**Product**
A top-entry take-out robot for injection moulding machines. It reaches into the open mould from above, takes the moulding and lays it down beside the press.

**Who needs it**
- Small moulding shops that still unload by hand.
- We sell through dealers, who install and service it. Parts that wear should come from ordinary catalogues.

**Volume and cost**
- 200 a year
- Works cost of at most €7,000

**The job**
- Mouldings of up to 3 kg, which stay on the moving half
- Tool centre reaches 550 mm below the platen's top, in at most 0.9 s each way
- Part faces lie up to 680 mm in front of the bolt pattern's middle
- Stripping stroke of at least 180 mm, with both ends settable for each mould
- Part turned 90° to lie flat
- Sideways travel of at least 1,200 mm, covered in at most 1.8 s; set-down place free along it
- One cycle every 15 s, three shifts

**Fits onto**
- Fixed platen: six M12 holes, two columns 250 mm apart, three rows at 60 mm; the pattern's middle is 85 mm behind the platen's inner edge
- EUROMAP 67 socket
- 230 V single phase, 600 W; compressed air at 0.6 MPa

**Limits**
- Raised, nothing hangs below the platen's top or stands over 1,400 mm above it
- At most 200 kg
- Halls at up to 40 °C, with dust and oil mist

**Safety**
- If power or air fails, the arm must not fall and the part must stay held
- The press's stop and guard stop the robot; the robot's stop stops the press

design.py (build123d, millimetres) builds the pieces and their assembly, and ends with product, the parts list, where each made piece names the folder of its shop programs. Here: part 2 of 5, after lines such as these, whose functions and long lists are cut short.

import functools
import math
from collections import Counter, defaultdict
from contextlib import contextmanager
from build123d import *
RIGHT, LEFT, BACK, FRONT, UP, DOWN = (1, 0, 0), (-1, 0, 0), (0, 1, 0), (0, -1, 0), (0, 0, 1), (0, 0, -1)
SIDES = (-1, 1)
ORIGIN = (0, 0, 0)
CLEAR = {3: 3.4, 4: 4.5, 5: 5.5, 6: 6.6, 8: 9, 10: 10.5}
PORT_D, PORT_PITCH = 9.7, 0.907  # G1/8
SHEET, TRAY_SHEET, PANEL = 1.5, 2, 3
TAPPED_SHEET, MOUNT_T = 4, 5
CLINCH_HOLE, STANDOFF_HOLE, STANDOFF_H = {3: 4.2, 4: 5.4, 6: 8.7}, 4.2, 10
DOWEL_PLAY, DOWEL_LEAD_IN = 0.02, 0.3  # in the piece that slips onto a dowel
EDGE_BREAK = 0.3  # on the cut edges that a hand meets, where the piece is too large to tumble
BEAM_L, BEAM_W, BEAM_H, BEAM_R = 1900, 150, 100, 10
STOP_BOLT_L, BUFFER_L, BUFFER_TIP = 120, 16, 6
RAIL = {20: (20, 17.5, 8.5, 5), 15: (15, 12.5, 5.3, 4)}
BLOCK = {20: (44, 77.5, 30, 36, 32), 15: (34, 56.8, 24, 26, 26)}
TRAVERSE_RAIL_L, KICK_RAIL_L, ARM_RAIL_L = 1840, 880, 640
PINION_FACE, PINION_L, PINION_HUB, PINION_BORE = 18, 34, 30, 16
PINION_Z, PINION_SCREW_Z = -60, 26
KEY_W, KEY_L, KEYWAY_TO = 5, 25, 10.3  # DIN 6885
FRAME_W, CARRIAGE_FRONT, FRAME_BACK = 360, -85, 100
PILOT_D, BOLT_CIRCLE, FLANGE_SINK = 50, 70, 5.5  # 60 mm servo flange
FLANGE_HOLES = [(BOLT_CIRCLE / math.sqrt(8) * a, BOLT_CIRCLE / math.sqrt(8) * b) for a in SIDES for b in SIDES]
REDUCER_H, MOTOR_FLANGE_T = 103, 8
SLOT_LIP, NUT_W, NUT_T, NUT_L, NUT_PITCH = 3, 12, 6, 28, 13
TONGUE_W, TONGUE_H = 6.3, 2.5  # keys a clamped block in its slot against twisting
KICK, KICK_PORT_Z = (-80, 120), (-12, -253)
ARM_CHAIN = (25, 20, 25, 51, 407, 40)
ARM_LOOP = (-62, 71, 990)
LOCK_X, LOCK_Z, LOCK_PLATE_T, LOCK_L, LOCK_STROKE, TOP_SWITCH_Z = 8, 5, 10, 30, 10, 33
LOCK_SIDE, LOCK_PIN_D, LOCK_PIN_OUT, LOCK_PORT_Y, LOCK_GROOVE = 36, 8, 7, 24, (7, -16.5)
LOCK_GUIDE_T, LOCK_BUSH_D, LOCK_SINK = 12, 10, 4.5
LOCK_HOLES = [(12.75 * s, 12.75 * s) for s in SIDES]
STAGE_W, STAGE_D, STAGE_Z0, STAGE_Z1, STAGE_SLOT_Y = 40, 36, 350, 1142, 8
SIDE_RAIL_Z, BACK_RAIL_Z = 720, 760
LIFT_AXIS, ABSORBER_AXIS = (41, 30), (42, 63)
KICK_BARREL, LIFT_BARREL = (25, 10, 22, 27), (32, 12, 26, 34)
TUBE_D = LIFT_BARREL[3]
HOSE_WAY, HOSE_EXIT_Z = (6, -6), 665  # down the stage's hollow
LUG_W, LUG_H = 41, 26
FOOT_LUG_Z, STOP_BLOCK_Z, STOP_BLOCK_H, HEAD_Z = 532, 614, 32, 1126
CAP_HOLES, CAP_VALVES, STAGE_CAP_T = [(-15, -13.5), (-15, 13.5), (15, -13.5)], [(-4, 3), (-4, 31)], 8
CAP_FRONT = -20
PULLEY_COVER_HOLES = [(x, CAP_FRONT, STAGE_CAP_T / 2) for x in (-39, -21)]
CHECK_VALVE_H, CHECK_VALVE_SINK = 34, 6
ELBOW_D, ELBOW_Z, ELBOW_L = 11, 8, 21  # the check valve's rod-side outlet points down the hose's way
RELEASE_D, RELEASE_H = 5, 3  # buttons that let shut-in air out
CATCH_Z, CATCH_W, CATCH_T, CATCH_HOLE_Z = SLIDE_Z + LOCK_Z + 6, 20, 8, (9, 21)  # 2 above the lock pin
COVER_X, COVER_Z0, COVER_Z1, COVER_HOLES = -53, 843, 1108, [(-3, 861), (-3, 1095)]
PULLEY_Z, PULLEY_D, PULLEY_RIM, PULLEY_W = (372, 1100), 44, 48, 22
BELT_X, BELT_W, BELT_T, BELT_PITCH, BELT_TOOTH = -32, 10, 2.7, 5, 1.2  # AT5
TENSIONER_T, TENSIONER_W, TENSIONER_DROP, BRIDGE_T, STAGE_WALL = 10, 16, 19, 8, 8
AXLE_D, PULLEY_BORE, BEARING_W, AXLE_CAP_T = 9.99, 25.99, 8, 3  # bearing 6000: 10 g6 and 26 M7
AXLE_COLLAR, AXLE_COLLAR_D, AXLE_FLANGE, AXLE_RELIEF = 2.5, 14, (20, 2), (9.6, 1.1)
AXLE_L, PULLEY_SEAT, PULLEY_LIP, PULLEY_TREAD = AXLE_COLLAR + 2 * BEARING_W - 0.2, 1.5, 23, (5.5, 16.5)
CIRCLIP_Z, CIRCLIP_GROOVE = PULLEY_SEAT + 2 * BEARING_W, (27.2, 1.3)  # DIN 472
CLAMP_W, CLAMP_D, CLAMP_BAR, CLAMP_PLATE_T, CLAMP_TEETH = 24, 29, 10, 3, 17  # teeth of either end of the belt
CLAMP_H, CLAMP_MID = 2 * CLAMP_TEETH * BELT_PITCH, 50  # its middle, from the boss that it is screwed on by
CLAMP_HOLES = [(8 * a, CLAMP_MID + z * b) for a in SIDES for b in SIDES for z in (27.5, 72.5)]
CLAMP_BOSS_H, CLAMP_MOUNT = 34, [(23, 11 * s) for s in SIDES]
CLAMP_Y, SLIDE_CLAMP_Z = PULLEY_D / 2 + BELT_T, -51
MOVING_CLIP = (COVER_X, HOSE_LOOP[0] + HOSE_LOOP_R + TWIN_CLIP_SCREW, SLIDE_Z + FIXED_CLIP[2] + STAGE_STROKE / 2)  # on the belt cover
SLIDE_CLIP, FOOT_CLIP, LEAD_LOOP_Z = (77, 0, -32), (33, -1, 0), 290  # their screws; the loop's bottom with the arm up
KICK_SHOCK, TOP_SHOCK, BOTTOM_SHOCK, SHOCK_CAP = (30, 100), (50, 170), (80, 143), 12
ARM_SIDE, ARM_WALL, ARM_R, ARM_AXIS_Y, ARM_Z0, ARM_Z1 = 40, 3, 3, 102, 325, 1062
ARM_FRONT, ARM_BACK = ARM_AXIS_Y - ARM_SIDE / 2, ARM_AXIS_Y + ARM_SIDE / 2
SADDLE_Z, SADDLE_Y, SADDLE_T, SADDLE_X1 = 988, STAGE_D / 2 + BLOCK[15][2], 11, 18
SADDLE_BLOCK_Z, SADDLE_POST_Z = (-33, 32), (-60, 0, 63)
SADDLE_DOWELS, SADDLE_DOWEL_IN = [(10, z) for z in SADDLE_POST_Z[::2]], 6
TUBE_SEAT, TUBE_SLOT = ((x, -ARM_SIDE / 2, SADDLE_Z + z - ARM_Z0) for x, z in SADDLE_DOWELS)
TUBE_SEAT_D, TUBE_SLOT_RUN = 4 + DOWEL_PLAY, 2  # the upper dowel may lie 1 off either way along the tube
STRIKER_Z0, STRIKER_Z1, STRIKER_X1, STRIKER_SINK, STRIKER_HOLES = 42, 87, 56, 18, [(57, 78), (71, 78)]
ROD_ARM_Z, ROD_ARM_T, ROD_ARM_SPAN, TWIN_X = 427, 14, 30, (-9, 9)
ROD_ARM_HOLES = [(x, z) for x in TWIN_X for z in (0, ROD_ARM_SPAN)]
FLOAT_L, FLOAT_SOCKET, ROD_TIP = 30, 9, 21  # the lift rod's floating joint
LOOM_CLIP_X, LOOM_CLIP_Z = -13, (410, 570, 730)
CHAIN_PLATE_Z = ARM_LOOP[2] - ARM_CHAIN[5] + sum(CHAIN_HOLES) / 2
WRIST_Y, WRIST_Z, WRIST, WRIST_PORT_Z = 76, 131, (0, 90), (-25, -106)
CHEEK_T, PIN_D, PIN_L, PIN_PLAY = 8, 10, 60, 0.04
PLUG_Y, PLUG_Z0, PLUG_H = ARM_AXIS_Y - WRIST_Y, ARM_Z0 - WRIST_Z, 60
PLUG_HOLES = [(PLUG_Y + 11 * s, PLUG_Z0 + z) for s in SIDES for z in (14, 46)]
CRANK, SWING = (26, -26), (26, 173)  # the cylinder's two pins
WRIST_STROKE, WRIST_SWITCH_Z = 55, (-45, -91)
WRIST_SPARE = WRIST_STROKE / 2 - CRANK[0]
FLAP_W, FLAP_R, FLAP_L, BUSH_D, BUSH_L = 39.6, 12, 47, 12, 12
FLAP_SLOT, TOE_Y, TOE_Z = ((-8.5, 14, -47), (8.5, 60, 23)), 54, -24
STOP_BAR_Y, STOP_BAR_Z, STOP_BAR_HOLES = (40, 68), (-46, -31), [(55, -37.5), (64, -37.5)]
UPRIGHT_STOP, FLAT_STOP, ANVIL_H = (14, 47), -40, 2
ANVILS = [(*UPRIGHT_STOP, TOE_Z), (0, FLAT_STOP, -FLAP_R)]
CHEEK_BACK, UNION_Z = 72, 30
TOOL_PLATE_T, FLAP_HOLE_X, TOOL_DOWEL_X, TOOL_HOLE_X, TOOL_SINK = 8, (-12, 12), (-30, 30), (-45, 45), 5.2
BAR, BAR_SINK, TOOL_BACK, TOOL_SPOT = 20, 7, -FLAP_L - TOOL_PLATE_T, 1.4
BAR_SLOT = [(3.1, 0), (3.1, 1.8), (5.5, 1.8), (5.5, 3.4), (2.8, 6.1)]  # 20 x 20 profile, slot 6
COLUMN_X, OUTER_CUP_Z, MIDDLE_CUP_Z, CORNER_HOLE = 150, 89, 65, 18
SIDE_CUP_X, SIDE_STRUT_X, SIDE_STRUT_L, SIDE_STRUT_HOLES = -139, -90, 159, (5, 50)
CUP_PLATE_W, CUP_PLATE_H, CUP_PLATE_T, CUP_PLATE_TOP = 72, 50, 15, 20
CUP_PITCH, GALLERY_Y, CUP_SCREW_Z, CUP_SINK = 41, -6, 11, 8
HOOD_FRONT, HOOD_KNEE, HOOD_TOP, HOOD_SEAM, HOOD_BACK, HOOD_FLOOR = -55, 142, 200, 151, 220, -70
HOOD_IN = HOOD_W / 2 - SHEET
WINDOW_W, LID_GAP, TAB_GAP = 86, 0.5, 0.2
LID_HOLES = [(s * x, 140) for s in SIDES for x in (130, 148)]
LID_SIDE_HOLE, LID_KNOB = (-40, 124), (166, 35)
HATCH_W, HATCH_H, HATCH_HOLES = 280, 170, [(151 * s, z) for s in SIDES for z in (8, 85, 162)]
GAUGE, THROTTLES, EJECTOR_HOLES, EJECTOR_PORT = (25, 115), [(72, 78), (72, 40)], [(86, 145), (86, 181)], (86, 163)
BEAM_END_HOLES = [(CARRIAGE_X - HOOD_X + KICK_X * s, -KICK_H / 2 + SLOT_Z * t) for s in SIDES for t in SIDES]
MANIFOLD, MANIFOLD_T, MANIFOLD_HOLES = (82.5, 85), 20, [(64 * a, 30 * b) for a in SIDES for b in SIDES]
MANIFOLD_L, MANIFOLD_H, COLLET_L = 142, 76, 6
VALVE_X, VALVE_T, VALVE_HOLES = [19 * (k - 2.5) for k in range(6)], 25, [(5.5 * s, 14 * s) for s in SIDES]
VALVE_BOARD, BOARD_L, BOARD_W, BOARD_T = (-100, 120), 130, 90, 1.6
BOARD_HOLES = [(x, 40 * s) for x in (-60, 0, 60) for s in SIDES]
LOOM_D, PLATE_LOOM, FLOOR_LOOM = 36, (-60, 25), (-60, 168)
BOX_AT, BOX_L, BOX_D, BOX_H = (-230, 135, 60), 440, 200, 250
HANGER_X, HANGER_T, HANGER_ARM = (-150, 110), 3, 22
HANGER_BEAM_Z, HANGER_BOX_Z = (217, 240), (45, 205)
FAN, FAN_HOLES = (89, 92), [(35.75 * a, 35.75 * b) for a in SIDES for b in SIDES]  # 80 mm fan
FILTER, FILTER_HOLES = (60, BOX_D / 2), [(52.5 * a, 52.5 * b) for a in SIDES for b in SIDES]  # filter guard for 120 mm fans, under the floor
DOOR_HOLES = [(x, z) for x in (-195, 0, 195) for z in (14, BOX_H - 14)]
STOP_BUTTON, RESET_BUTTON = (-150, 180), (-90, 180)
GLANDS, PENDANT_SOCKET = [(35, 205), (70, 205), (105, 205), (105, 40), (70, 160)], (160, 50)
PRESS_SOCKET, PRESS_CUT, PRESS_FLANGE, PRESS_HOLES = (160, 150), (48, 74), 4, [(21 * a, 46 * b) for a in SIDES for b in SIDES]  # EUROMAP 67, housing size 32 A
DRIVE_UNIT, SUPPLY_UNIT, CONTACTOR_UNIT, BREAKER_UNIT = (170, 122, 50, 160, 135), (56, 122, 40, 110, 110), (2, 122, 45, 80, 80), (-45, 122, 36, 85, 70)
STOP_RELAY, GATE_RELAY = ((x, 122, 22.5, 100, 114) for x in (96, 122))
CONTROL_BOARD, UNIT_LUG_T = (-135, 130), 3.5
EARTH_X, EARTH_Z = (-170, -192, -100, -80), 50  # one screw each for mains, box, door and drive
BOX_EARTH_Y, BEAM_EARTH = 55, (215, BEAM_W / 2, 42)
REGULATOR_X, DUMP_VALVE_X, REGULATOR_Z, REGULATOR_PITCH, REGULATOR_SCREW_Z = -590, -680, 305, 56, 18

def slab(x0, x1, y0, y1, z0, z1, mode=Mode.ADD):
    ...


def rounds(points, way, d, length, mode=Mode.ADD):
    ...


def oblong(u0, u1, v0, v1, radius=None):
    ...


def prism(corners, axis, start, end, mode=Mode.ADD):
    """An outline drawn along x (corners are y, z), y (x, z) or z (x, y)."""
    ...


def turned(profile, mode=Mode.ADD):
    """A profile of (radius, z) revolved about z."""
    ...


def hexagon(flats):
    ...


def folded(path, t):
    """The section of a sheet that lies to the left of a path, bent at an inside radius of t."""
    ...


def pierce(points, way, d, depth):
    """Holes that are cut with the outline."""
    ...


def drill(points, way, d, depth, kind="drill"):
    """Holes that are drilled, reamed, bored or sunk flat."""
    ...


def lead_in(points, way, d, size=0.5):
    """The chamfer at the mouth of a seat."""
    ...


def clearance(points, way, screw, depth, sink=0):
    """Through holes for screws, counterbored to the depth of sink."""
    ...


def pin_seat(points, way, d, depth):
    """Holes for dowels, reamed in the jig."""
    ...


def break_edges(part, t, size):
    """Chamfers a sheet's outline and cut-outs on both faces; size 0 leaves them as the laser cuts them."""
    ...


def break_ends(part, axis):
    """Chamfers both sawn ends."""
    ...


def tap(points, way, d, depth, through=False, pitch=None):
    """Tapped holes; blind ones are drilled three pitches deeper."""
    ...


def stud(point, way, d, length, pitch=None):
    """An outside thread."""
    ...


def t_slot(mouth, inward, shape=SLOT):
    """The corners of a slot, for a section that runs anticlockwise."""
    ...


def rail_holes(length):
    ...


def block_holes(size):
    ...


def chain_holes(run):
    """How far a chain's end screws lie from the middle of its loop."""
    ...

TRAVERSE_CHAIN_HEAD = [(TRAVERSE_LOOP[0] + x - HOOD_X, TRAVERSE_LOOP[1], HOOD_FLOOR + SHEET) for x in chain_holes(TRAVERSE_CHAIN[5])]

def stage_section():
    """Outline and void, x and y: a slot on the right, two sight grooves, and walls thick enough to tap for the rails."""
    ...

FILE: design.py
def make_middle_stage():
    rim, voids = stage_section()
    w, d, length = STAGE_W / 2, STAGE_D / 2, STAGE_Z1 - STAGE_Z0
    with BuildPart() as p:
        prism(rim, "z", 0, length)
        prism(voids[0], "z", 0, length, Mode.SUBTRACT)
        tap([(-w, 0, SIDE_RAIL_Z + z - STAGE_Z0) for z in rail_holes(ARM_RAIL_L)], RIGHT, 4, STAGE_WALL, True)
        tap([(0, d, BACK_RAIL_Z + z - STAGE_Z0) for z in rail_holes(ARM_RAIL_L)], FRONT, 4, 7, True)
        tap([(-w, 0, PULLEY_Z[1] - STAGE_Z0)], RIGHT, 6, STAGE_WALL, True)
        drill([(-w, 0, PULLEY_Z[0] - STAGE_Z0)], RIGHT, 10, STAGE_WALL)  # the lower axle shifts 2 either way
        drill([(w, HOSE_WAY[1], HOSE_EXIT_Z - STAGE_Z0)], LEFT, 10, 15, "sink")
        lead_in([(w, HOSE_WAY[1], HOSE_EXIT_Z - STAGE_Z0)], LEFT, 10, 1)
        tap([(LOCK_X, -d, CATCH_Z + z - STAGE_Z0) for z in CATCH_HOLE_Z], BACK, 4, 6, True)
        tap([(x, -d, z - STAGE_Z0) for x, z in COVER_HOLES], BACK, 3, 6, True)
        tap([(x, y, length) for x, y in CAP_HOLES], DOWN, 4, 10)
    return p.part


def lug_seat(height):
    slab(STAGE_W / 2 - TONGUE_H, STAGE_W / 2, STAGE_SLOT_Y - TONGUE_W / 2, STAGE_SLOT_Y + TONGUE_W / 2, -height / 2, height / 2)
    clearance([(STAGE_W / 2 + LUG_W, STAGE_SLOT_Y, NUT_PITCH / 2 * s) for s in SIDES], LEFT, 6, LUG_W + TONGUE_H)


def make_cylinder_foot():
    with BuildPart() as p:
        prism(oblong(STAGE_W / 2, STAGE_W / 2 + LUG_W, -1, 50, 2), "z", -LUG_H / 2, LUG_H / 2)
        tap([(*LIFT_AXIS, LUG_H / 2)], DOWN, LIFT_BARREL[2], LUG_H, True)  # the cylinder's nose, M26 x 1.5
        lug_seat(LUG_H)
        tap([FOOT_CLIP], BACK, 3, 6)
    return p.part


def make_stop_block():
    """Slides in the middle stage's slot to set the descent; its cut corner passes the hose's grommet."""
    near, far = STAGE_W / 2, STAGE_W / 2 + LUG_W
    with BuildPart() as p:
        prism([(near, 2.5), (near + 10, -1), (far, -1, 2), (far, 79, 2), (near, 79, 2)], "z", -STOP_BLOCK_H / 2, STOP_BLOCK_H / 2)
        pierce([(*LIFT_AXIS, STOP_BLOCK_H / 2)], DOWN, TUBE_D + 1, STOP_BLOCK_H)
        lead_in([(*LIFT_AXIS, STOP_BLOCK_H / 2)], DOWN, TUBE_D + 1)
        tap([(*ABSORBER_AXIS, STOP_BLOCK_H / 2)], DOWN, 20, STOP_BLOCK_H, True)
        lug_seat(STOP_BLOCK_H)
    return p.part


def make_head_plate():
    with BuildPart() as p:
        prism(oblong(STAGE_W / 2, STAGE_W / 2 + LUG_W, -5, 79, 2), "z", -LUG_H / 2, LUG_H / 2)
        slab(STAGE_W / 2, STAGE_W / 2 + LUG_W, 16, 79, 0, LUG_H / 2, Mode.SUBTRACT)
        drill([(*LIFT_AXIS, -LUG_H / 2)], UP, 16.5, LUG_H / 2)
        lead_in([(*LIFT_AXIS, -LUG_H / 2)], UP, 16.5)
        tap([(*ABSORBER_AXIS, -LUG_H / 2)], UP, 20, LUG_H / 2, True)
        lug_seat(LUG_H)
    return p.part


def make_stage_cap():
    with BuildPart() as p:
        prism(oblong(-45, STAGE_W / 2, CAP_FRONT, 48, 3), "z", 0, STAGE_CAP_T)
        tap(PULLEY_COVER_HOLES, BACK, 3, 6)
        clearance([(x, y, STAGE_CAP_T) for x, y in CAP_HOLES], DOWN, 4, STAGE_CAP_T)
        tap([(x, y, STAGE_CAP_T) for x, y in CAP_VALVES], DOWN, 4, STAGE_CAP_T, True)
        drill([(*HOSE_WAY, STAGE_CAP_T)], DOWN, 10, STAGE_CAP_T)
        lead_in([(*HOSE_WAY, STAGE_CAP_T)], DOWN, 10, 1)
    return p.part


def make_lock_catch():
    """Its ramp pushes the pin back if the arm rises without lock air; its face is the top switch's target."""
    with BuildPart() as p:
        prism([(0, 0), (0, 44), (-1, 44), (-CATCH_T, 30), (-CATCH_T, 0)], "x", -CATCH_W / 2, CATCH_W / 2)
        clearance([(0, -CATCH_T, z) for z in CATCH_HOLE_Z], BACK, 4, CATCH_T)
        lead_in([(0, -CATCH_T, z) for z in CATCH_HOLE_Z], BACK, CLEAR[4], 2.3)  # for ISO 10642 M4
    return p.part


def make_belt_cover(edge=EDGE_BREAK):
    """Covers the belt's front run; its left wall carries the lift hoses' clip on an ear, and rises to the cap."""
    face, top, ear = -STAGE_D / 2, STAGE_Z1 + STAGE_CAP_T - COVER_Z0, MOVING_CLIP[2] - COVER_Z0
    with BuildPart() as p:
        prism(folded([(COVER_X, -21), (COVER_X, -42), (-13, -42), (-13, face - SHEET), (3, face - SHEET)], SHEET), "z", 0, COVER_Z1 - COVER_Z0)
        slab(COVER_X, COVER_X + SHEET, -37, -21, 0, top)
        prism(oblong(-30, MOVING_CLIP[1] + 6, ear - 8, ear + 8, 3), "x", COVER_X, COVER_X + SHEET)
        pierce([(*MOVING_CLIP[:2], ear)], RIGHT, CLEAR[3], SHEET)
        pierce([(x, face, z - COVER_Z0) for x, z in COVER_HOLES], FRONT, CLEAR[3], SHEET)
        pierce([(COVER_X, -29, top - 8)], RIGHT, CLEAR[4], SHEET)  # for a hose tie
        break_edges(p.part, SHEET, edge)
    return p.part


def make_pulley_cover():
    """Hangs from the stage's cap, between the lift hoses and the upper pulley."""
    with BuildPart() as p:
        prism(oblong(COVER_X + 2, -6, -26, STAGE_CAP_T + 1, 2), "y", CAP_FRONT - SHEET, CAP_FRONT)
        pierce(PULLEY_COVER_HOLES, FRONT, CLEAR[3], SHEET)
    return p.part


def make_pulley():
    """A plain flanged idler, as it passes no torque; bored for two 6000 bearings."""
    tread, rim, bore, lip, (near, far) = PULLEY_D / 2, PULLEY_RIM / 2, PULLEY_BORE / 2, PULLEY_LIP / 2, PULLEY_TREAD
    with BuildPart() as p:
        turned([(lip, 0), (rim, 0), (rim, near), (tread, near), (tread, far), (rim, far), (rim, PULLEY_W), (bore + 0.5, PULLEY_W), (bore, PULLEY_W - 0.5), (bore, PULLEY_SEAT), (lip, PULLEY_SEAT)])
        pierce([(0, 0, CIRCLIP_Z)], UP, *CIRCLIP_GROOVE)
    return p.part


def make_pulley_axle():
    bore, seat, collar, neck, relieved = CLEAR[6] / 2, AXLE_D / 2, AXLE_COLLAR_D / 2, AXLE_RELIEF[0] / 2, AXLE_COLLAR + AXLE_RELIEF[1]
    with BuildPart() as p:
        turned([(bore, 0), (collar, 0), (collar, AXLE_COLLAR), (neck, AXLE_COLLAR), (neck, relieved), (seat, relieved), (seat, AXLE_L - 0.5), (seat - 0.5, AXLE_L), (bore, AXLE_L)])
        turned(oblong(bore, AXLE_FLANGE[0] / 2, 0, AXLE_FLANGE[1]))
    return p.part


def make_axle_cap():
    return ring(CLEAR[6], AXLE_COLLAR_D, AXLE_CAP_T)


def make_tensioner():
    """The lower axle's nut, inside the stage; a screw from below draws it down to tighten the belt."""
    with BuildPart() as p:
        slab(-TENSIONER_T / 2, TENSIONER_T / 2, -TENSIONER_W / 2, TENSIONER_W / 2, -TENSIONER_DROP, 12)
        tap([(-TENSIONER_T / 2, 0, 0)], RIGHT, 6, TENSIONER_T, True)
        tap([(0, 0, -TENSIONER_DROP)], UP, 5, 8.5)
    return p.part


def make_tension_bridge():
    with BuildPart() as p:
        prism(oblong(-12, 12, -STAGE_D / 2, STAGE_D / 2, 2), "z", -BRIDGE_T, 0)
        clearance([ORIGIN], DOWN, 5, BRIDGE_T)
    return p.part


def make_belt_clamp():
    """Its channel holds the belt's back, so that the teeth can't leave the clamp plate's; its bar fits inside the belt cover."""
    half, face, ends = CLAMP_W / 2, BELT_TOOTH - BELT_T, [CLAMP_MID + CLAMP_H / 2 * s for s in SIDES]
    with BuildPart() as p:
        slab(-half, half, face, CLAMP_BAR, *ends)
        slab(-half, half, face, CLAMP_D, -CLAMP_BOSS_H / 2, CLAMP_BOSS_H / 2)
        slab(-BELT_W / 2, BELT_W / 2, -BELT_T, 0, *ends, Mode.SUBTRACT)
        clearance([(x, CLAMP_BAR, z) for x, z in CLAMP_HOLES], FRONT, 3, CLAMP_BAR - face)
        clearance([(-half, y, z) for y, z in CLAMP_MOUNT], RIGHT, 5, CLAMP_W)
    return p.part


def make_clamp_plate():
    """Its ribs stand between the belt's teeth, over 17 pitches of either end."""
    with BuildPart() as p:
        slab(-11.5, 11.5, -CLAMP_PLATE_T, 0, -CLAMP_H / 2, CLAMP_H / 2)
        with Locations(*[(0, 0, k * BELT_PITCH) for k in range(1 - CLAMP_TEETH, CLAMP_TEETH)]):
            slab(-11.5, 11.5, 0, BELT_TOOTH, -0.75, 0.75)
        tap([(x, 0, z - CLAMP_MID) for x, z in CLAMP_HOLES], FRONT, 3, CLAMP_PLATE_T, True)
    return p.part


# ---------------------------------------------------------------- arm, wrist and tool

def make_arm_saddle():
    left, floor = -STAGE_W / 2, SADDLE_Y + SADDLE_T
    with BuildPart() as p:
        slab(left, SADDLE_X1, SADDLE_Y, ARM_FRONT, -67, STRIKER_Z1)
        for z in SADDLE_BLOCK_Z:
            slab(left, SADDLE_X1, floor, ARM_FRONT, z - 20, z + 20, Mode.SUBTRACT)
        clearance([(b, SADDLE_Y, z + a) for z in SADDLE_BLOCK_Z for a, b in block_holes(15)], BACK, 4, SADDLE_T)
        tap([(0, ARM_FRONT, z) for z in SADDLE_POST_Z], FRONT, 5, 11)
        pin_seat([(x, ARM_FRONT, z) for x, z in SADDLE_DOWELS], FRONT, 4, SADDLE_DOWEL_IN + 2)
        tap([(left, CLAMP_Y + y, z) for y, z in CLAMP_MOUNT], RIGHT, 5, 13)
        tap([(SADDLE_X1, y, z) for y, z in STRIKER_HOLES], LEFT, 5, 12)
    return p.part


def make_striker():
    """Meets the top absorber with its upper face, and the bottom one with its lower."""
    with BuildPart() as p:
        prism(oblong(50, 78, STRIKER_Z0, STRIKER_Z1, 2), "x", SADDLE_X1, STRIKER_X1)
        clearance([(STRIKER_X1, y, z) for y, z in STRIKER_HOLES], LEFT, 5, STRIKER_X1 - SADDLE_X1, STRIKER_SINK)
    return p.part


def make_arm_tube():
    """A reamed hole locates it on the saddle's lower dowel, and a slot on the upper one holds it plumb."""
    half, length = ARM_SIDE / 2, ARM_Z1 - ARM_Z0
    screws = [(0, SADDLE_Z + z - ARM_Z0) for z in SADDLE_POST_Z] + [(x, ROD_ARM_Z + z - ARM_Z0) for x, z in ROD_ARM_HOLES]
    with BuildPart() as p:
        prism(oblong(-half, half, -half, half, ARM_R), "z", 0, length)
        slab(ARM_WALL - half, half - ARM_WALL, ARM_WALL - half, half - ARM_WALL, 0, length, Mode.SUBTRACT)
        break_ends(p.part, Axis.Z)
        clearance([(x, -half, z) for x, z in screws], BACK, 5, ARM_WALL)
        pin_seat([TUBE_SEAT], BACK, TUBE_SEAT_D, ARM_WALL)
        with BuildSketch(Plane(TUBE_SLOT, x_dir=UP, z_dir=BACK)):
            SlotCenterToCenter(TUBE_SLOT_RUN, TUBE_SEAT_D)
        extrude(amount=ARM_WALL, mode=Mode.SUBTRACT)
        chamfer(p.edges(Select.LAST).group_by(Axis.Y)[0], DOWEL_LEAD_IN)
        drill([(x, half, z) for x, z in screws], FRONT, 10, ARM_WALL)  # let screw and driver through
        tap([(x, half, CHAIN_PLATE_Z - ARM_Z0) for x in TWIN_X] + [(LOOM_CLIP_X, half, z - ARM_Z0) for z in LOOM_CLIP_Z], FRONT, 3, ARM_WALL, True)
        for s in SIDES:
            clearance([(half * s, y - PLUG_Y, z - PLUG_Z0) for y, z in PLUG_HOLES], (-s, 0, 0), 5, ARM_WALL)
    return p.part


def make_rod_arm():
    """Its tall foot spreads the lift's off-centre force over four screws."""
    x, y = LIFT_AXIS
    with BuildPart() as p:
        prism([(-16, ARM_FRONT), (-16, 62, 3), (x - 14, 48, 8), (x - 14, y - 13, 8), (x + 13, y - 13, 8), (x + 13, 56, 8), (16, ARM_FRONT)], "z", -ROD_ARM_T / 2, ROD_ARM_T / 2)
        slab(-16, 16, ARM_FRONT - 17, ARM_FRONT, 0, ROD_ARM_SPAN + ROD_ARM_T / 2)
        clearance([(x, y, ROD_ARM_T / 2)], DOWN, 10, ROD_ARM_T)
        tap([(u, ARM_FRONT, z) for u, z in ROD_ARM_HOLES], FRONT, 5, 11)
    return p.part


def make_chain_plate():
    with BuildPart() as p:
        prism(oblong(-76, 17, -15, 15, 3), "y", 0, PANEL)
        pierce([(x, 0, 0) for x in TWIN_X], BACK, CLEAR[3], PANEL)
        tap([(ARM_LOOP[0], 0, ARM_LOOP[2] - z - CHAIN_PLATE_Z) for z in chain_holes(ARM_CHAIN[5])], BACK, 3, PANEL, True)
    return p.part


def make_tube_plug():
    half = ARM_SIDE / 2 - ARM_WALL - 0.2
    with BuildPart() as p:
        prism(oblong(-half, half, -half, half, 2), "z", 0, PLUG_H)
        drill([(0, 0, PLUG_H)], DOWN, 15, PLUG_H)  # drains the tube
        for s in SIDES:
            tap([(half * s, y - PLUG_Y, z - PLUG_Z0) for y, z in PLUG_HOLES], (-s, 0, 0), 5, 10.5)
    return p.part


def make_wrist_cheek():
    top, face = PLUG_Z0 + PLUG_H, CHEEK_T / 2
    with BuildPart() as p:
        prism([(6, top, 3), (46, top, 3), (CHEEK_BACK, 205, 10), (CHEEK_BACK, STOP_BAR_Z[0], 5), (10, -44, 3), (-16, -12, 10), (-16, 15, 10), (32, 28, 10), (32, 148, 10), (6, 160, 6)], "x", -face, face)
        drill([(face, 0, 0), (face, *SWING)], LEFT, PIN_D, CHEEK_T, "ream")
        lead_in([(face, 0, 0), (face, *SWING)], LEFT, PIN_D)
        clearance([(face, y, z) for y, z in PLUG_HOLES], LEFT, 5, CHEEK_T)
        clearance([(face, y, z) for y, z in STOP_BAR_HOLES], LEFT, 4, CHEEK_T)
        tap([(0, CHEEK_BACK, UNION_Z)], FRONT, 3, 7)
    return p.part


def make_wrist_flap():
    """A bell crank: the neck carries the tool, and the forked tail takes the cylinder's rod eye; each has an anvil for its stop screw."""
    half = FLAP_W / 2
    with BuildPart() as p:
        prism([(-FLAP_L, FLAP_R), (-FLAP_L, -FLAP_R), (-2, -FLAP_R, 8), (CRANK[0] - 9, CRANK[1] - 9, 5), (CRANK[0] + 5, CRANK[1] - 9, 5),
               (CRANK[0] + 11, TOE_Z, 8), (TOE_Y, TOE_Z, 2), (TOE_Y, -FLAP_R, 3), (7, FLAP_R, 10)], "x", -half, half)
        slab(*(v for pair in zip(*FLAP_SLOT) for v in pair), Mode.SUBTRACT)
        drill([(half, 0, 0)], LEFT, BUSH_D, FLAP_W, "ream")
        drill([(half, *CRANK)], LEFT, 8, FLAP_W, "ream")
        lead_in([(half, *CRANK)], LEFT, 8)
        for s in SIDES:
            lead_in([(half * s, 0, 0)], (-s, 0, 0), BUSH_D)
        tap([(x, -FLAP_L, 0) for x in FLAP_HOLE_X], BACK, 5, 15)
        pin_seat(ANVILS, UP, 5, 7)
    return p.part


def make_stop_bar():
    half, (front, back), (low, high) = ARM_SIDE / 2, STOP_BAR_Y, STOP_BAR_Z
    with BuildPart() as p:
        slab(-half, half, front, back, low, high)
        tap([(*UPRIGHT_STOP, high)], DOWN, 6, high - low, True)
        drill([(0, front, FLAT_STOP)], BACK, CLEAR[6], back - front - 15, "sink")
        tap([(0, back, FLAT_STOP)], FRONT, 6, 15, True)
        for s in SIDES:
            tap([(half * s, y, z) for y, z in STOP_BAR_HOLES], (-s, 0, 0), 4, 9.5)
    return p.part


def make_tool_plate():
    """Two dowels locate the tool; its two screws stand outside the wrist, where a straight driver reaches them."""
    with BuildPart() as p:
        prism(oblong(-55, 55, -22, 22, 4), "y", 0, TOOL_PLATE_T)
        drill([(x, 0, 0) for x in TOOL_DOWEL_X], BACK, 4, TOOL_PLATE_T, "ream")
        lead_in([(x, 0, 0) for x in TOOL_DOWEL_X], BACK, 4, 0.3)
        clearance([(x, 0, 0) for x in FLAP_HOLE_X], BACK, 5, TOOL_PLATE_T, TOOL_SINK)
        clearance([(x, TOOL_PLATE_T, 0) for x in TOOL_HOLE_X], FRONT, 5, TOOL_PLATE_T, TOOL_SPOT)
    return p.part


def bar_section():
    h = BAR / 2
    rim = [(-h, -h), *t_slot((0, -h), (0, 1), BAR_SLOT), (h, -h), *t_slot((h, 0), (-1, 0), BAR_SLOT),
           (h, h), *t_slot((0, h), (0, -1), BAR_SLOT), (-h, h), *t_slot((-h, 0), (1, 0), BAR_SLOT)]
    return rim, [hexagon(4)]


def bar_profile(length):
    rim, voids = bar_section()
    prism(rim, "z", -length / 2, length / 2)
    prism(voids[0], "z", -length / 2, length / 2, Mode.SUBTRACT)


def tool_bar(length, holes=(0,)):
    """Its screws are sunk past the slot's lips, and bear on the core."""
    with BuildPart() as p:
        bar_profile(length)
        clearance([(0, -BAR / 2, z) for z in holes], BACK, 5, BAR, BAR_SINK)
    return p.part


def make_tool_beam():
    with BuildPart() as p:
        bar_profile(2 * COLUMN_X + BAR)
        break_ends(p.part, Axis.Z)
        drill([(0, BAR / 2, z) for z in TOOL_DOWEL_X], FRONT, 4.1, BAR)
    return p.part


def make_outer_upright():
    return tool_bar(2 * (OUTER_CUP_Z + CUP_PLATE_TOP))


def make_middle_upright():
    return tool_bar(2 * (MIDDLE_CUP_Z + CUP_PLATE_TOP))


def make_tool_strut():
    return tool_bar(COLUMN_X - BAR - 1)


def make_side_strut():
    return tool_bar(SIDE_STRUT_L, SIDE_STRUT_HOLES)


def make_cup_plate():
    """A gallery joins its two cups; the hose comes from either side, and the other is plugged."""
    half = CUP_PLATE_W / 2
    with BuildPart() as p:
        slab(-half, half, -CUP_PLATE_T, 0, CUP_PLATE_TOP - CUP_PLATE_H, CUP_PLATE_TOP)
        clearance([(0, -CUP_PLATE_T, CUP_SCREW_Z)], BACK, 5, CUP_PLATE_T, CUP_SINK)
        for s in SIDES:
            drill([(half * s, GALLERY_Y, 0)], (-s, 0, 0), 4.2, half)
            tap([(half * s, GALLERY_Y, 0)], (-s, 0, 0), 5, 7)
        tap([(CUP_PITCH / 2 * s, -CUP_PLATE_T, 0) for s in SIDES], BACK, 5, 6.5)
    return p.part


# ---------------------------------------------------------------- hood and valve box

def hood_side():
    prism([(HOOD_FRONT, 3), (HOOD_FRONT, HOOD_KNEE, 3), (0, HOOD_TOP, 3), (HOOD_BACK, HOOD_TOP, 3), (HOOD_BACK, HOOD_FLOOR, 3), (FRAME_BACK + 1, HOOD_FLOOR), (FRAME_BACK + 1, 3, 1)], "x", -SHEET / 2, SHEET / 2)
    pierce([(SHEET / 2, *LID_SIDE_HOLE)], LEFT, CLEAR[4], SHEET)


def make_hood_left(edge=EDGE_BREAK):
    with BuildPart() as p:
        hood_side()
        break_edges(p.part, SHEET, edge)
    return p.part


def make_hood_right(edge=EDGE_BREAK):
    with BuildPart() as p:
        hood_side()
        pierce([(SHEET / 2, y, z) for y, z in (GAUGE, *THROTTLES)], LEFT, CLEAR[10], SHEET)
        pierce([(SHEET / 2, y, z) for y, z in EJECTOR_HOLES], LEFT, CLEAR[4], SHEET)
        pierce([(SHEET / 2, *EJECTOR_PORT)], LEFT, 22, SHEET)
        break_edges(p.part, SHEET, edge)
    return p.part


def make_hood_back(edge=EDGE_BREAK):
    access = [(x, HOOD_BACK, z) for x, z in BEAM_END_HOLES]
    with BuildPart() as p:
        prism(folded([(FRAME_BACK + TAPPED_SHEET, HOOD_FLOOR), (HOOD_BACK, HOOD_FLOOR), (HOOD_BACK, HOOD_TOP), (HOOD_SEAM + 1, HOOD_TOP)], SHEET), "x", -HOOD_IN, HOOD_IN)
        prism(oblong(-HATCH_W / 2, HATCH_W / 2, 0, HATCH_H, 8), "y", HOOD_BACK - SHEET, HOOD_BACK, Mode.SUBTRACT)
        pierce([(x, HOOD_BACK, z) for x, z in HATCH_HOLES], FRONT, CLINCH_HOLE[4], SHEET)
        pierce([(*FLOOR_LOOM, HOOD_FLOOR)], UP, LOOM_D, SHEET)
        pierce(TRAVERSE_CHAIN_HEAD, DOWN, CLINCH_HOLE[3], SHEET)
        break_edges(p.part, SHEET, edge)
        drill(access, FRONT, 12, SHEET)  # let screw and driver through
        lead_in(access, FRONT, 12, EDGE_BREAK)
    return p.part

def make_back_cover(edge=EDGE_BREAK):
    """Closes the hatch through which the loom is laid."""
    with BuildPart() as p:
        prism(oblong(-HATCH_W / 2 - 21, HATCH_W / 2 + 21, -10, HATCH_H + 10, 4), "y", 0, SHEET)
        pierce([(x, 0, z) for x, z in HATCH_HOLES], BACK, 5, SHEET)
        break_edges(p.part, SHEET, edge)
    return p.part


def make_valve_plate():
    with BuildPart() as p:
        slab(-HOOD_IN, HOOD_IN, 0, TAPPED_SHEET, HOOD_FLOOR, HOOD_TOP - 10)
        pierce([(x, 0, z) for x, z in BEAM_END_HOLES], BACK, CLEAR[6], TAPPED_SHEET)
        pierce([(PLATE_LOOM[0], 0, PLATE_LOOM[1])], BACK, LOOM_D, TAPPED_SHEET)
        drill([(VALVE_BOARD[0] + x, 0, VALVE_BOARD[1] + z) for x, z in BOARD_HOLES], BACK, STANDOFF_HOLE, TAPPED_SHEET)
        tap([(MANIFOLD[0] + x, 0, MANIFOLD[1] + z) for x, z in MANIFOLD_HOLES], BACK, 4, TAPPED_SHEET, True)
    return p.part


def make_lid_ledge():
    with BuildPart() as p:
        prism(oblong(-165, 165, -22, 25, 2), "z", -TAPPED_SHEET, 0)
        tap([(x, y - HOOD_SEAM, 0) for x, y in LID_HOLES], DOWN, 4, TAPPED_SHEET, True)
    return p.part


def make_hood_lid(edge=EDGE_BREAK):
    half, tab = HOOD_IN - LID_GAP, HOOD_IN - TAB_GAP
    with BuildPart() as p:
        prism(folded([(HOOD_SEAM - 1, HOOD_TOP), (0, HOOD_TOP), (HOOD_FRONT, HOOD_KNEE), (HOOD_FRONT, 22)], SHEET), "x", -half, half)
        for s in SIDES:  # reliefs beside the two tabs
            slab((half - 4) * s, half * s, HOOD_FRONT, HOOD_FRONT + SHEET, 110, 136, Mode.SUBTRACT)
        prism(folded([(-tab, HOOD_FRONT + 25), (-tab, HOOD_FRONT), (tab, HOOD_FRONT), (tab, HOOD_FRONT + 25)], SHEET), "z", 112, 134)
        slab(-WINDOW_W / 2, WINDOW_W / 2, HOOD_FRONT, HOOD_FRONT + 10, HOOD_KNEE - 3, HOOD_TOP, Mode.SUBTRACT)
        with Locations(Pos(0, 0, HOOD_TOP) * Rot(math.degrees(math.atan2(HOOD_TOP - HOOD_KNEE, -HOOD_FRONT)), 0, 0)):
            slab(-WINDOW_W / 2, WINDOW_W / 2, -75, -6, -PANEL, PANEL, Mode.SUBTRACT)  # the motor's window ends short of the upper bend
        slab(-half, -148, HOOD_FRONT, HOOD_FRONT + SHEET, 22, 60, Mode.SUBTRACT)  # for the kick chains' hoses
        for s in SIDES:
            pierce([(tab * s, *LID_SIDE_HOLE)], (-s, 0, 0), CLINCH_HOLE[4], SHEET)
        pierce([(x, y, HOOD_TOP) for x, y in LID_HOLES], DOWN, CLEAR[4], SHEET)
        pierce([(*LID_KNOB, HOOD_TOP)], DOWN, CLINCH_HOLE[4], SHEET)
        break_edges(p.part, SHEET, edge)
    return p.part


def make_cable_duct(edge=EDGE_BREAK):
    """Leads the cables from the traverse chain's end up into the valve box."""
    with BuildPart() as p:
        prism(folded([(-43, 0), (-43, -38), (43, -38), (43, 0)], SHEET), "x", -112, 160)
        prism(folded([(150, -38), (165, -38), (165, 0)], SHEET), "y", -39.5, 39.5)
        break_edges(p.part, SHEET, edge)
    return p.part


def circuit_board():
    with BuildPart() as p:
        slab(-BOARD_L / 2, BOARD_L / 2, -BOARD_W / 2, BOARD_W / 2, 0, BOARD_T)
        pierce([(x, y, 0) for x, y in BOARD_HOLES], UP, 3.2, BOARD_T)
    return p.part


def make_valve_board():
    return circuit_board()


def make_control_board():
    return circuit_board()


# ---------------------------------------------------------------- control box

def unit_holes(unit):
    return [(0, (unit[3] / 2 + 6) * s) for s in SIDES]


def make_box_shell(edge=EDGE_BREAK):
    half = BOX_L / 2 - SHEET
    with BuildPart() as p:
        prism(folded([(BOX_D, BOX_H - 24), (BOX_D, BOX_H), (0, BOX_H), (0, 0)], SHEET), "x", -half, half)
        pierce([(*FAN, BOX_H)], DOWN, 76, SHEET)
        pierce([(FAN[0] + x, FAN[1] + y, BOX_H) for x, y in FAN_HOLES], DOWN, CLEAR[4], SHEET)
        pierce([(x + HANGER_ARM, 0, z) for x in HANGER_X for z in HANGER_BOX_Z], BACK, CLEAR[6], SHEET)
        pierce([(x, BOX_D, z) for x, z in DOOR_HOLES[1::2]], FRONT, CLINCH_HOLE[4], SHEET)
        break_edges(p.part, SHEET, edge)
    return p.part


def make_box_floor(edge=EDGE_BREAK):
    half = BOX_L / 2 - SHEET
    with BuildPart() as p:
        prism(folded([(SHEET, 0), (BOX_D, 0), (BOX_D, 24)], SHEET), "x", -half, half)
        pierce([(x, BOX_D, z) for x, z in DOOR_HOLES[::2]], FRONT, CLINCH_HOLE[4], SHEET)
        pierce([(FILTER[0] + x, FILTER[1] + y, 0) for x, y in FILTER_HOLES], UP, CLINCH_HOLE[4], SHEET)
        pierce([(*FILTER, 0)], UP, 106, SHEET)  # air inlet
        break_edges(p.part, SHEET, edge)
    return p.part


def make_box_end(edge=EDGE_BREAK):
    with BuildPart() as p:
        prism(oblong(0, BOX_D, 0, BOX_H, 3), "x", -SHEET, 0)
        break_edges(p.part, SHEET, edge)
    return p.part


def make_gland_plate(edge=EDGE_BREAK):
    with BuildPart() as p:
        prism(oblong(0, BOX_D, 0, BOX_H, 3), "x", 0, SHEET)
        pierce([(0, y, z) for y, z in GLANDS], RIGHT, 16.5, SHEET)
        pierce([(0, *PENDANT_SOCKET)], RIGHT, 22.5, SHEET)
        prism(oblong(*(middle + size / 2 * s for middle, size in zip(PRESS_SOCKET, PRESS_CUT) for s in SIDES), 2), "x", 0, SHEET, Mode.SUBTRACT)
        pierce([(0, PRESS_SOCKET[0] + y, PRESS_SOCKET[1] + z) for y, z in PRESS_HOLES], RIGHT, CLINCH_HOLE[4], SHEET)
        pierce([(0, BOX_EARTH_Y, EARTH_Z)], RIGHT, CLEAR[4], SHEET)
        break_edges(p.part, SHEET, edge)
    return p.part


def make_box_door(edge=EDGE_BREAK):
    with BuildPart() as p:
        prism(oblong(-BOX_L / 2, BOX_L / 2, 0, BOX_H, 3), "y", 0, SHEET)
        pierce([(x, 0, z) for x, z in DOOR_HOLES], BACK, 5, SHEET)
        pierce([(x, 0, z) for x, z in (STOP_BUTTON, RESET_BUTTON)], BACK, 22.5, SHEET)
        pierce([(EARTH_X[2], 0, EARTH_Z)], BACK, CLEAR[4], SHEET)
        break_edges(p.part, SHEET, edge)
    return p.part


def make_box_panel():
    with BuildPart() as p:
        prism(oblong(-205, 205, 28, BOX_H - 28, 4), "y", 0, MOUNT_T)
        pierce([(x + HANGER_ARM, MOUNT_T, z) for x in HANGER_X for z in HANGER_BOX_Z], FRONT, CLEAR[6], MOUNT_T)
        tap([(unit[0] + x, MOUNT_T, unit[1] + z) for unit in (DRIVE_UNIT, SUPPLY_UNIT, CONTACTOR_UNIT, BREAKER_UNIT, STOP_RELAY, GATE_RELAY) for x, z in unit_holes(unit)] + [(x, MOUNT_T, EARTH_Z) for x in EARTH_X], FRONT, 4, MOUNT_T, True)
        drill([(CONTROL_BOARD[0] + x, MOUNT_T, CONTROL_BOARD[1] + z) for x, z in BOARD_HOLES], FRONT, STANDOFF_HOLE, MOUNT_T)
    return p.part


def make_box_hanger():
    beam, t = BEAM_W / 2 - BOX_AT[1], HANGER_T
    with BuildPart() as p:
        prism(folded([(-35, beam), (t / 2, beam), (t / 2, -t), (35, -t)], t), "z", 30, BOX_H)
        prism([(beam, 30), (-20, 30), (beam + 12, 204, 3), (beam, 204)], "x", -35, t, Mode.SUBTRACT)
        pierce([(-HANGER_ARM, beam, z) for z in HANGER_BEAM_Z], BACK, CLEAR[6], t)
        pierce([(HANGER_ARM, 0, z) for z in HANGER_BOX_Z], FRONT, CLINCH_HOLE[6], t)
    return p.part


# ---------------------------------------------------------------- bought: guides and traverse drive

def rail_section(size):
    w, h = RAIL[size][0] / 2, RAIL[size][1]
    flank = [(w, 0), (w, 0.3 * h), (w - 2.5, 0.45 * h), (w - 2.5, 0.6 * h), (w, 0.75 * h), (w, h - 1), (w - 1, h)]
    return flank + [(-y, z) for y, z in flank[::-1]]


def rail(size, length):
    _, height, sink, screw = RAIL[size]
    with BuildPart() as p:
        prism(rail_section(size), "x", -length / 2, length / 2)
        clearance([(x, 0, height) for x in rail_holes(length)], DOWN, screw, height, sink)
    return p.part


def make_traverse_rail():
    return rail(20, TRAVERSE_RAIL_L)


def make_kick_rail():
    return rail(20, KICK_RAIL_L)


def make_arm_rail():
    return rail(15, ARM_RAIL_L)


def guide_block(size):
    width, length, top = BLOCK[size][:3]
    with BuildPart() as p:
        slab(-0.34 * length, 0.34 * length, -width / 2, width / 2, 4.6, top)
        prism(oblong(0.5 - width / 2, width / 2 - 0.5, 5, top - 1, 2), "x", -length / 2, length / 2)  # ball returns and wipers
        prism(rail_section(size), "x", -length / 2, length / 2, Mode.SUBTRACT)
        tap([(x, y, top) for x, y in block_holes(size)], DOWN, RAIL[size][3], 6.5)
    return p.part


def make_block_20():
    return guide_block(20)


def make_block_15():
    return guide_block(15)


def make_stop_buffer():
    with BuildPart() as p:
        turned([(0, 0), (8, 0, 2), (8, BUFFER_L), (0, BUFFER_L)])
        tap([(0, 0, BUFFER_L)], DOWN, 12, BUFFER_L - BUFFER_TIP, True)
    return p.part


def make_rail_bumper():
    with BuildPart() as p:
        turned([(0, 0), (10, 0), (10, 15, 2), (0, 15)])
        tap([ORIGIN], UP, 6, 9)
    return p.part


def make_reducer():
    with BuildPart() as p:
        prism(oblong(-37.5, 37.5, -37.5, 37.5, 3), "z", 0, 65)
        rounds([ORIGIN], UP, 58, REDUCER_H)
        prism(oblong(-30, 30, -30, 30, 3), "z", REDUCER_H - 12, REDUCER_H)
        rounds([ORIGIN], DOWN, PILOT_D - 0.03, 20)
        pierce([(0, 0, -20)], UP, 24, REDUCER_H + 14)
        pierce([(0, 0, REDUCER_H)], DOWN, 20, 6)
        pierce([(0, 0, REDUCER_H)], DOWN, PILOT_D, 4)
        tap([(x, y, 0) for x, y in FLANGE_HOLES], UP, 5, 12)
        tap([(x, y, REDUCER_H) for x, y in FLANGE_HOLES], DOWN, 5, 12, True)
    return p.part


def make_reducer_output():
    with BuildPart() as p:
        rounds([(0, 0, PINION_Z + PINION_L)], UP, 23.9, 80)
        rounds([(0, 0, PINION_Z + 1)], UP, PINION_BORE - 0.02, PINION_L)
        prism(oblong(-KEY_W / 2, KEY_W / 2, PINION_Z + 6, PINION_Z + 6 + KEY_L, 2.4), "x", 5, 8, Mode.SUBTRACT)
    return p.part


def make_key():
    with BuildPart() as p:
        prism(oblong(-KEY_W / 2, KEY_W / 2, 0, KEY_L, 2.4), "x", 0, KEY_W)
    return p.part


def make_reducer_input():
    with BuildPart() as p:
        rounds([(0, 0, -6.1)], DOWN, 23.9, 42.8)
        pierce([ORIGIN], DOWN, 14, 31)
        slab(0, 9.2, -KEY_W / 2, KEY_W / 2, -31, 0, Mode.SUBTRACT)
    return p.part


def make_servo_motor():
    with BuildPart() as p:
        turned([(7.05, -3), (PILOT_D / 2 - 0.02, -3), (PILOT_D / 2 - 0.02, 0), (30, 0), (30, 92), (29, 92), (29, 115, 3), (0, 115), (0, 85), (7.05, 85)])
        prism(oblong(-30, 30, -30, 30, 3), "z", 0, MOTOR_FLANGE_T)
        pierce([ORIGIN], UP, 14.1, MOTOR_FLANGE_T)
        pierce([(0, 0, 15)], UP, 31, 55)
        for z in (30, 94):  # power and encoder plugs
            slab(-10, 10, 25, 44, z, z + 16)
        clearance([(x, y, 0) for x, y in FLANGE_HOLES], UP, 5, MOTOR_FLANGE_T)
    return p.part


def make_servo_rotor():
    with BuildPart() as p:
        rounds([(0, 0, -30)], UP, 14, 114)
        rounds([(0, 0, 15.2)], UP, 30, 54.6)
        slab(0, 9, -KEY_W / 2, KEY_W / 2, -28, -8)
    return p.part


def make_position_switch():
    with BuildPart() as p:
        stud(ORIGIN, UP, 8, 50, pitch=1)
    return p.part


# ---------------------------------------------------------------- bought: cylinders, absorbers and air fittings

def port(point, way):
    tap([point], way, PORT_D, 7.5, True, PORT_PITCH)


def barrel(bore, rod, nose, outside, length, cap_d, stroke):
    """A round cylinder, from the shoulder of its nose."""
    rounds([ORIGIN], DOWN, outside, length)
    rounds([ORIGIN, (0, 0, 26 - length)], DOWN, cap_d, 26)
    stud(ORIGIN, UP, nose, 22)
    pierce([(0, 0, 22)], DOWN, rod + 0.05, 44)
    pierce([(0, 0, -22)], DOWN, bore, stroke + 14)


def piston_rod(bore, rod, length):
    with BuildPart() as p:
        rounds([(0, 0, -7)], DOWN, rod, length - 7)
        rounds([(0, 0, -length)], DOWN, bore - 0.1, 14)
        stud((0, 0, -7), UP, 10, 7 + ROD_TIP, pitch=1.25)
    return p.part


def make_kick_cylinder():
    with BuildPart() as p:
        barrel(*KICK_BARREL, 265, 30, 206)
        rounds([(0, 0, -265)], DOWN, 22, 2)
        for z in KICK_PORT_Z:
            port((15, 0, z), LEFT)
    return p.part


def make_kick_rod():
    return piston_rod(*KICK_BARREL[:2], 269)


def make_lift_cylinder():
    length = HEAD_Z - FOOT_LUG_Z - LUG_H
    with BuildPart() as p:
        barrel(*LIFT_BARREL, length, TUBE_D, 450)
        rounds([(0, 0, -length)], DOWN, 16, LUG_H / 2)
        port((0, 0, -length - LUG_H / 2), UP)
        port((TUBE_D / 2, 0, KICK_PORT_Z[0]), LEFT)
    return p.part


def make_lift_rod():
    return piston_rod(*LIFT_BARREL[:2], 479)


def make_floating_joint():
    with BuildPart() as p:
        turned([(0, 0), (12, 0, 1), (12, 18, 2), (0, 18)])
        prism(hexagon(17), "z", 0, FLOAT_L)
        stud(ORIGIN, DOWN, 10, 21, pitch=1.25)
        tap([(0, 0, FLOAT_L)], DOWN, 10, FLOAT_SOCKET + 2, True, 1.25)
    return p.part


def make_wrist_cylinder():
    with BuildPart() as p:
        turned([(0, -6), (18, -6, 2), (18, -115, 2), (6.03, -115), (6.03, -100), (16, -100), (16, WRIST_STROKE - 86), (0, WRIST_STROKE - 86)])
        rounds([(-FLAP_W / 2, 0, 0)], RIGHT, 20, FLAP_W)
        pierce([(-FLAP_W / 2, 0, 0)], RIGHT, PIN_D + 0.02, FLAP_W)
        for z in WRIST_PORT_Z:
            port((0, 18, z), FRONT)
    return p.part


def make_wrist_rod():
    piston = SWING[1] - CRANK[1] - 100 + WRIST_SPARE
    with BuildPart() as p:
        turned([(0, 0), (7.5, 0), (7.5, 24), (6, 24), (6, piston), (15.95, piston), (15.95, piston + 14), (0, piston + 14)])
        rounds([(-8.2, 0, 0)], RIGHT, 17, 16.4)
        pierce([(-8.2, 0, 0)], RIGHT, 8.05, 16.4)
    return p.part


def make_lock_cylinder():
    half = LOCK_SIDE / 2
    with BuildPart() as p:
        prism(oblong(-half, half, -half, half, 4), "y", 0, LOCK_L)
        pierce([(0, 3, 0)], BACK, 20, LOCK_STROKE + 6)
        pierce([(0, 3, 0)], BACK, LOCK_PIN_D + 0.1, LOCK_L)
        pierce([(LOCK_GROOVE[0], 0, LOCK_GROOVE[1])], BACK, 4, LOCK_L)
        clearance([(x, 0, z) for x, z in LOCK_HOLES], BACK, 4, LOCK_L)
        tap([(0, LOCK_PORT_Y, -half)], UP, 5, 6.5, True)
    return p.part


def make_lock_pin():
    with BuildPart() as p:
        rounds([(0, 3 + LOCK_STROKE, 0)], BACK, 19.9, 6)
        rounds([(0, 3 + LOCK_STROKE, 0)], BACK, LOCK_PIN_D, LOCK_L + LOCK_GUIDE_T + LOCK_PIN_OUT - 3 - LOCK_STROKE)
    return p.part


def make_lock_switch():
    return pin(4, 22)


def absorber(stroke, length):
    with BuildPart() as p:
        stud(ORIGIN, DOWN, 20, length - 12)
        turned([(0, 12 - length), (7, 12 - length), (7, 10 - length), (9, 10 - length), (9, -length, 1), (0, -length)])  # adjuster
        pierce([ORIGIN], DOWN, 6.05, stroke + 20)
    return p.part


def plunger(stroke):
    with BuildPart() as p:
        turned([(0, -stroke - 18), (3, -stroke - 18), (3, 0), (9, 0), (9, SHOCK_CAP, 3), (0, SHOCK_CAP)])
    return p.part


def make_kick_absorber():
    return absorber(*KICK_SHOCK)


def make_top_absorber():
    return absorber(*TOP_SHOCK)


def make_bottom_absorber():
    return absorber(*BOTTOM_SHOCK)


def make_kick_plunger():
    return plunger(KICK_SHOCK[0])


def make_top_plunger():
    return plunger(TOP_SHOCK[0])


def make_bottom_plunger():
    return plunger(BOTTOM_SHOCK[0])


def make_speed_controller():
    with BuildPart() as p:
        prism(hexagon(13), "z", 0, 4)
        turned([(0, 4), (6.5, 4), (6.5, 15), (2, 15), (2, 18), (4.5, 18), (4.5, 22), (0, 22)])
        rounds([(0, 0, 9.5)], RIGHT, 10, 20)
        rounds([(12, 0, 9.5)], UP, RELEASE_D, 5 + RELEASE_H)
        stud(ORIGIN, DOWN, PORT_D, 6, PORT_PITCH)
    return p.part


def make_straight_fitting():
    with BuildPart() as p:
        prism(hexagon(12), "z", 0, 8)
        rounds([ORIGIN], UP, 11, 18)
        stud(ORIGIN, DOWN, PORT_D, 6, PORT_PITCH)
    return p.part


def inline_valve():
    prism(hexagon(10), "z", 0, 14)
    prism(oblong(-9, 9, 14, CHECK_VALVE_H, 3), "y", -13, 13)
    rounds([(0, -21, 24)], BACK, 13, 42)


def make_exhaust_valve():
    with BuildPart() as p:
        inline_valve()
        stud(ORIGIN, DOWN, 5, 6)
    return p.part


def make_check_valve():
    """Two halves, of which each lets its side of the cylinder exhaust only while the other is fed."""
    with BuildPart() as half:
        inline_valve()
        rounds([(0, 17, 24)], UP, RELEASE_D, 10 + RELEASE_H)
    (x, near), (_, far) = CAP_VALVES
    with BuildPart() as p:
        with Locations(*[Pos(u, v, 0) * Rot(0, 0, -45) for u, v in CAP_VALVES]):
            add(half.part)
        slab(x - 5, x + 5, near, far, 18, 30)  # the pilot passages
        rounds([(*HOSE_WAY, ELBOW_Z)], UP, ELBOW_D, ELBOW_L)
        clearance([(u, v, CHECK_VALVE_H) for u, v in CAP_VALVES], DOWN, 4, CHECK_VALVE_H, CHECK_VALVE_SINK)
    return p.part


def reed_switch(d):
    with BuildPart() as p:
        rounds([(0, 0, -4)], UP, d + 1.8, 8)
        slab(d / 2 - 1, d / 2 + 5, -3, 3, -9, 9)
        pierce([(0, 0, -9)], UP, d, 18)
    return p.part


def make_reed_switch_25():
    return reed_switch(KICK_BARREL[3])


def make_lift_switch():
    return reed_switch(TUBE_D)


def make_reed_switch_32():
    return reed_switch(36)


def make_manifold():
    with BuildPart() as p:
        slab(-MANIFOLD_L / 2, MANIFOLD_L / 2, -MANIFOLD_T, 0, -MANIFOLD_H / 2, MANIFOLD_H / 2)
        outlets = [x + 4.5 * s for x in VALVE_X[:3] for s in SIDES] + VALVE_X[3:]
        rounds([(x, -MANIFOLD_T / 2, -MANIFOLD_H / 2) for x in outlets], DOWN, 8.5, COLLET_L)  # push-in fittings
        rounds([(-MANIFOLD_L / 2, -MANIFOLD_T / 2, 0)], LEFT, 13, COLLET_L)
        clearance([(x, 0, z) for x, z in MANIFOLD_HOLES], FRONT, 4, MANIFOLD_T)
        tap([(x + u, -MANIFOLD_T, z) for x in VALVE_X for u, z in VALVE_HOLES], BACK, 3, 7)
    return p.part


def valve_body(bottom):
    with BuildPart() as p:
        slab(-9, 9, -VALVE_T, 0, -28, 28)
        prism(oblong(-8, 8, 2 - VALVE_T, -2, 2), "z", bottom, 62)
        clearance([(x, 0, z) for x, z in VALVE_HOLES], FRONT, 3, VALVE_T)
    return p.part


def make_solenoid_valve():
    return valve_body(-62)


def make_single_valve():
    return valve_body(-34)


def make_vacuum_ejector():
    with BuildPart() as p:
        prism(oblong(-13, 13, -26, 26, 4), "x", 0, 16)
        rounds([(16, 0, z) for z in (-16, 2, 18)], RIGHT, 12, 7)
        slab(2, 14, 0, 36, 8, 22)
        rounds([(11, 36, -36)], UP, 18, 62)  # filter
        prism(oblong(1, 24, 25, 47, 3), "z", 26, 42)  # switch
        tap([(0, y - EJECTOR_PORT[0], z - EJECTOR_PORT[1]) for y, z in EJECTOR_HOLES], RIGHT, 4, 9)
    return p.part


def make_vacuum_gauge():
    dial = 31
    with BuildPart() as p:
        turned([(0, 0), (7, 0), (7, 5), (22, 5, 4), (22, 26), (23, 26), (23, dial + 2), (20.5, dial + 2), (20.5, dial), (0, dial)])
        with Locations((0, 0, dial)), PolarLocations(17, 11, 45, 270, endpoint=True):
            Box(4, 0.8, 0.6, mode=Mode.SUBTRACT)
        rounds([(0, 0, dial)], UP, 5, 1.2)
        prism([(6, -1.2), (6, 1.2), (-14, 0.3), (-14, -0.3)], "z", dial, dial + 0.8)  # needle
        stud(ORIGIN, DOWN, 10, 12, pitch=1)
    return p.part


def make_throttle_valve():
    with BuildPart() as p:
        prism(hexagon(15), "z", 0, 4)
        turned([(0, 4), (4, 4), (4, 9), (10, 9), (10, 22, 3), (0, 22)])
        stud(ORIGIN, DOWN, 10, 14, pitch=1)
    return p.part


def air_unit():
    """A body of the 40 series on its bracket."""
    prism(oblong(-20, 20, -20, 20, 3), "z", -20, 20)
    slab(-15, 15, -28, -20, -12, 12)
    slab(-36, 36, -30, -28, -12, 26)
    rounds([(-32, 0, 0)], RIGHT, 14, 64)  # push-in inlet and outlet
    clearance([(REGULATOR_PITCH / 2 * s, -30, REGULATOR_SCREW_Z) for s in SIDES], BACK, 5, 2)


def make_filter_regulator():
    with BuildPart() as p:
        air_unit()
        turned([(0, -125), (5, -125), (5, -112), (19, -112, 10), (19, 30), (15, 30), (15, 52, 3), (0, 52)])
        rounds([(0, 20, 0)], BACK, 36, 14)
    return p.part


def make_dump_valve():
    with BuildPart() as p:
        air_unit()
        prism(oblong(-11, 11, -15, 15, 2), "z", 20, 48)  # coil
        turned([(0, -60), (9, -60, 3), (9, -20), (0, -20)])  # silencer
        prism(oblong(-14, 14, -14, 14, 2), "y", 20, 36)  # pressure switch
    return p.part


def make_suction_cup():
    with BuildPart() as p:
        turned([(3, 7), (6, 7), (6, 12), (9, 14), (12.5, 19), (12.5, 20), (11.5, 20), (6, 16), (6, 14.5), (1.5, 14.5), (1.5, 13), (3.7, 13), (3.7, 11), (3, 11)])
    return p.part


def make_cup_stem():
    with BuildPart() as p:
        prism(hexagon(8), "z", 0, 7)
        turned([(0, 0), (3.3, 0), (3.3, 11), (4, 11), (3.2, 13), (0, 13)])  # barbed
        stud(ORIGIN, DOWN, 5, 5)
        pierce([(0, 0, -5)], UP, 2.5, 18)
    return p.part


def make_push_fitting():
    with BuildPart() as p:
        prism(hexagon(8), "z", 0, 6)
        rounds([ORIGIN], UP, 7.8, 15)
        stud(ORIGIN, DOWN, 5, 5)
        pierce([(0, 0, -5)], UP, 2.5, 20)
        pierce([(0, 0, 15)], DOWN, 4, 9)
    return p.part


def make_hose_union():
    with BuildPart() as p:
        slab(-4, 4, 0, 3, -4, 14)
        rounds([(0, 7, 7)], UP, 12, 25)
        rounds([(-6.5, 7, 14)], RIGHT, 13.5, 24)
        clearance([ORIGIN], BACK, 3, 3)
    return p.part


def make_vacuum_distributor():
    with BuildPart() as p:
        prism(oblong(-12, 12, -30, 10, 3), "y", 0, BAR)
        clearance([ORIGIN], BACK, 5, BAR)
    return p.part


# ---------------------------------------------------------------- bought: belt, chains and electrics

def make_lift_belt():
    with BuildPart() as p:
        with BuildSketch(Plane.YZ):
            SlotCenterToCenter(PULLEY_Z[1] - PULLEY_Z[0], PULLEY_D + 2 * BELT_T, rotation=90)
            SlotCenterToCenter(PULLEY_Z[1] - PULLEY_Z[0], PULLEY_D, rotation=90, mode=Mode.SUBTRACT)
        extrude(amount=BELT_W / 2, both=True)
    return p.part


def chain_band(outer, inner, fixed, moving):
    with BuildSketch(Plane.XZ) as band:
        with BuildLine():
            for r in (outer, inner):
                ThreePointArc((0, -r), (-r, 0), (0, r))
            for run, s in ((fixed, -1), (moving, 1)):
                Polyline((0, outer * s), (run, outer * s), (run, inner * s), (0, inner * s))
        make_face()
    return band.sketch
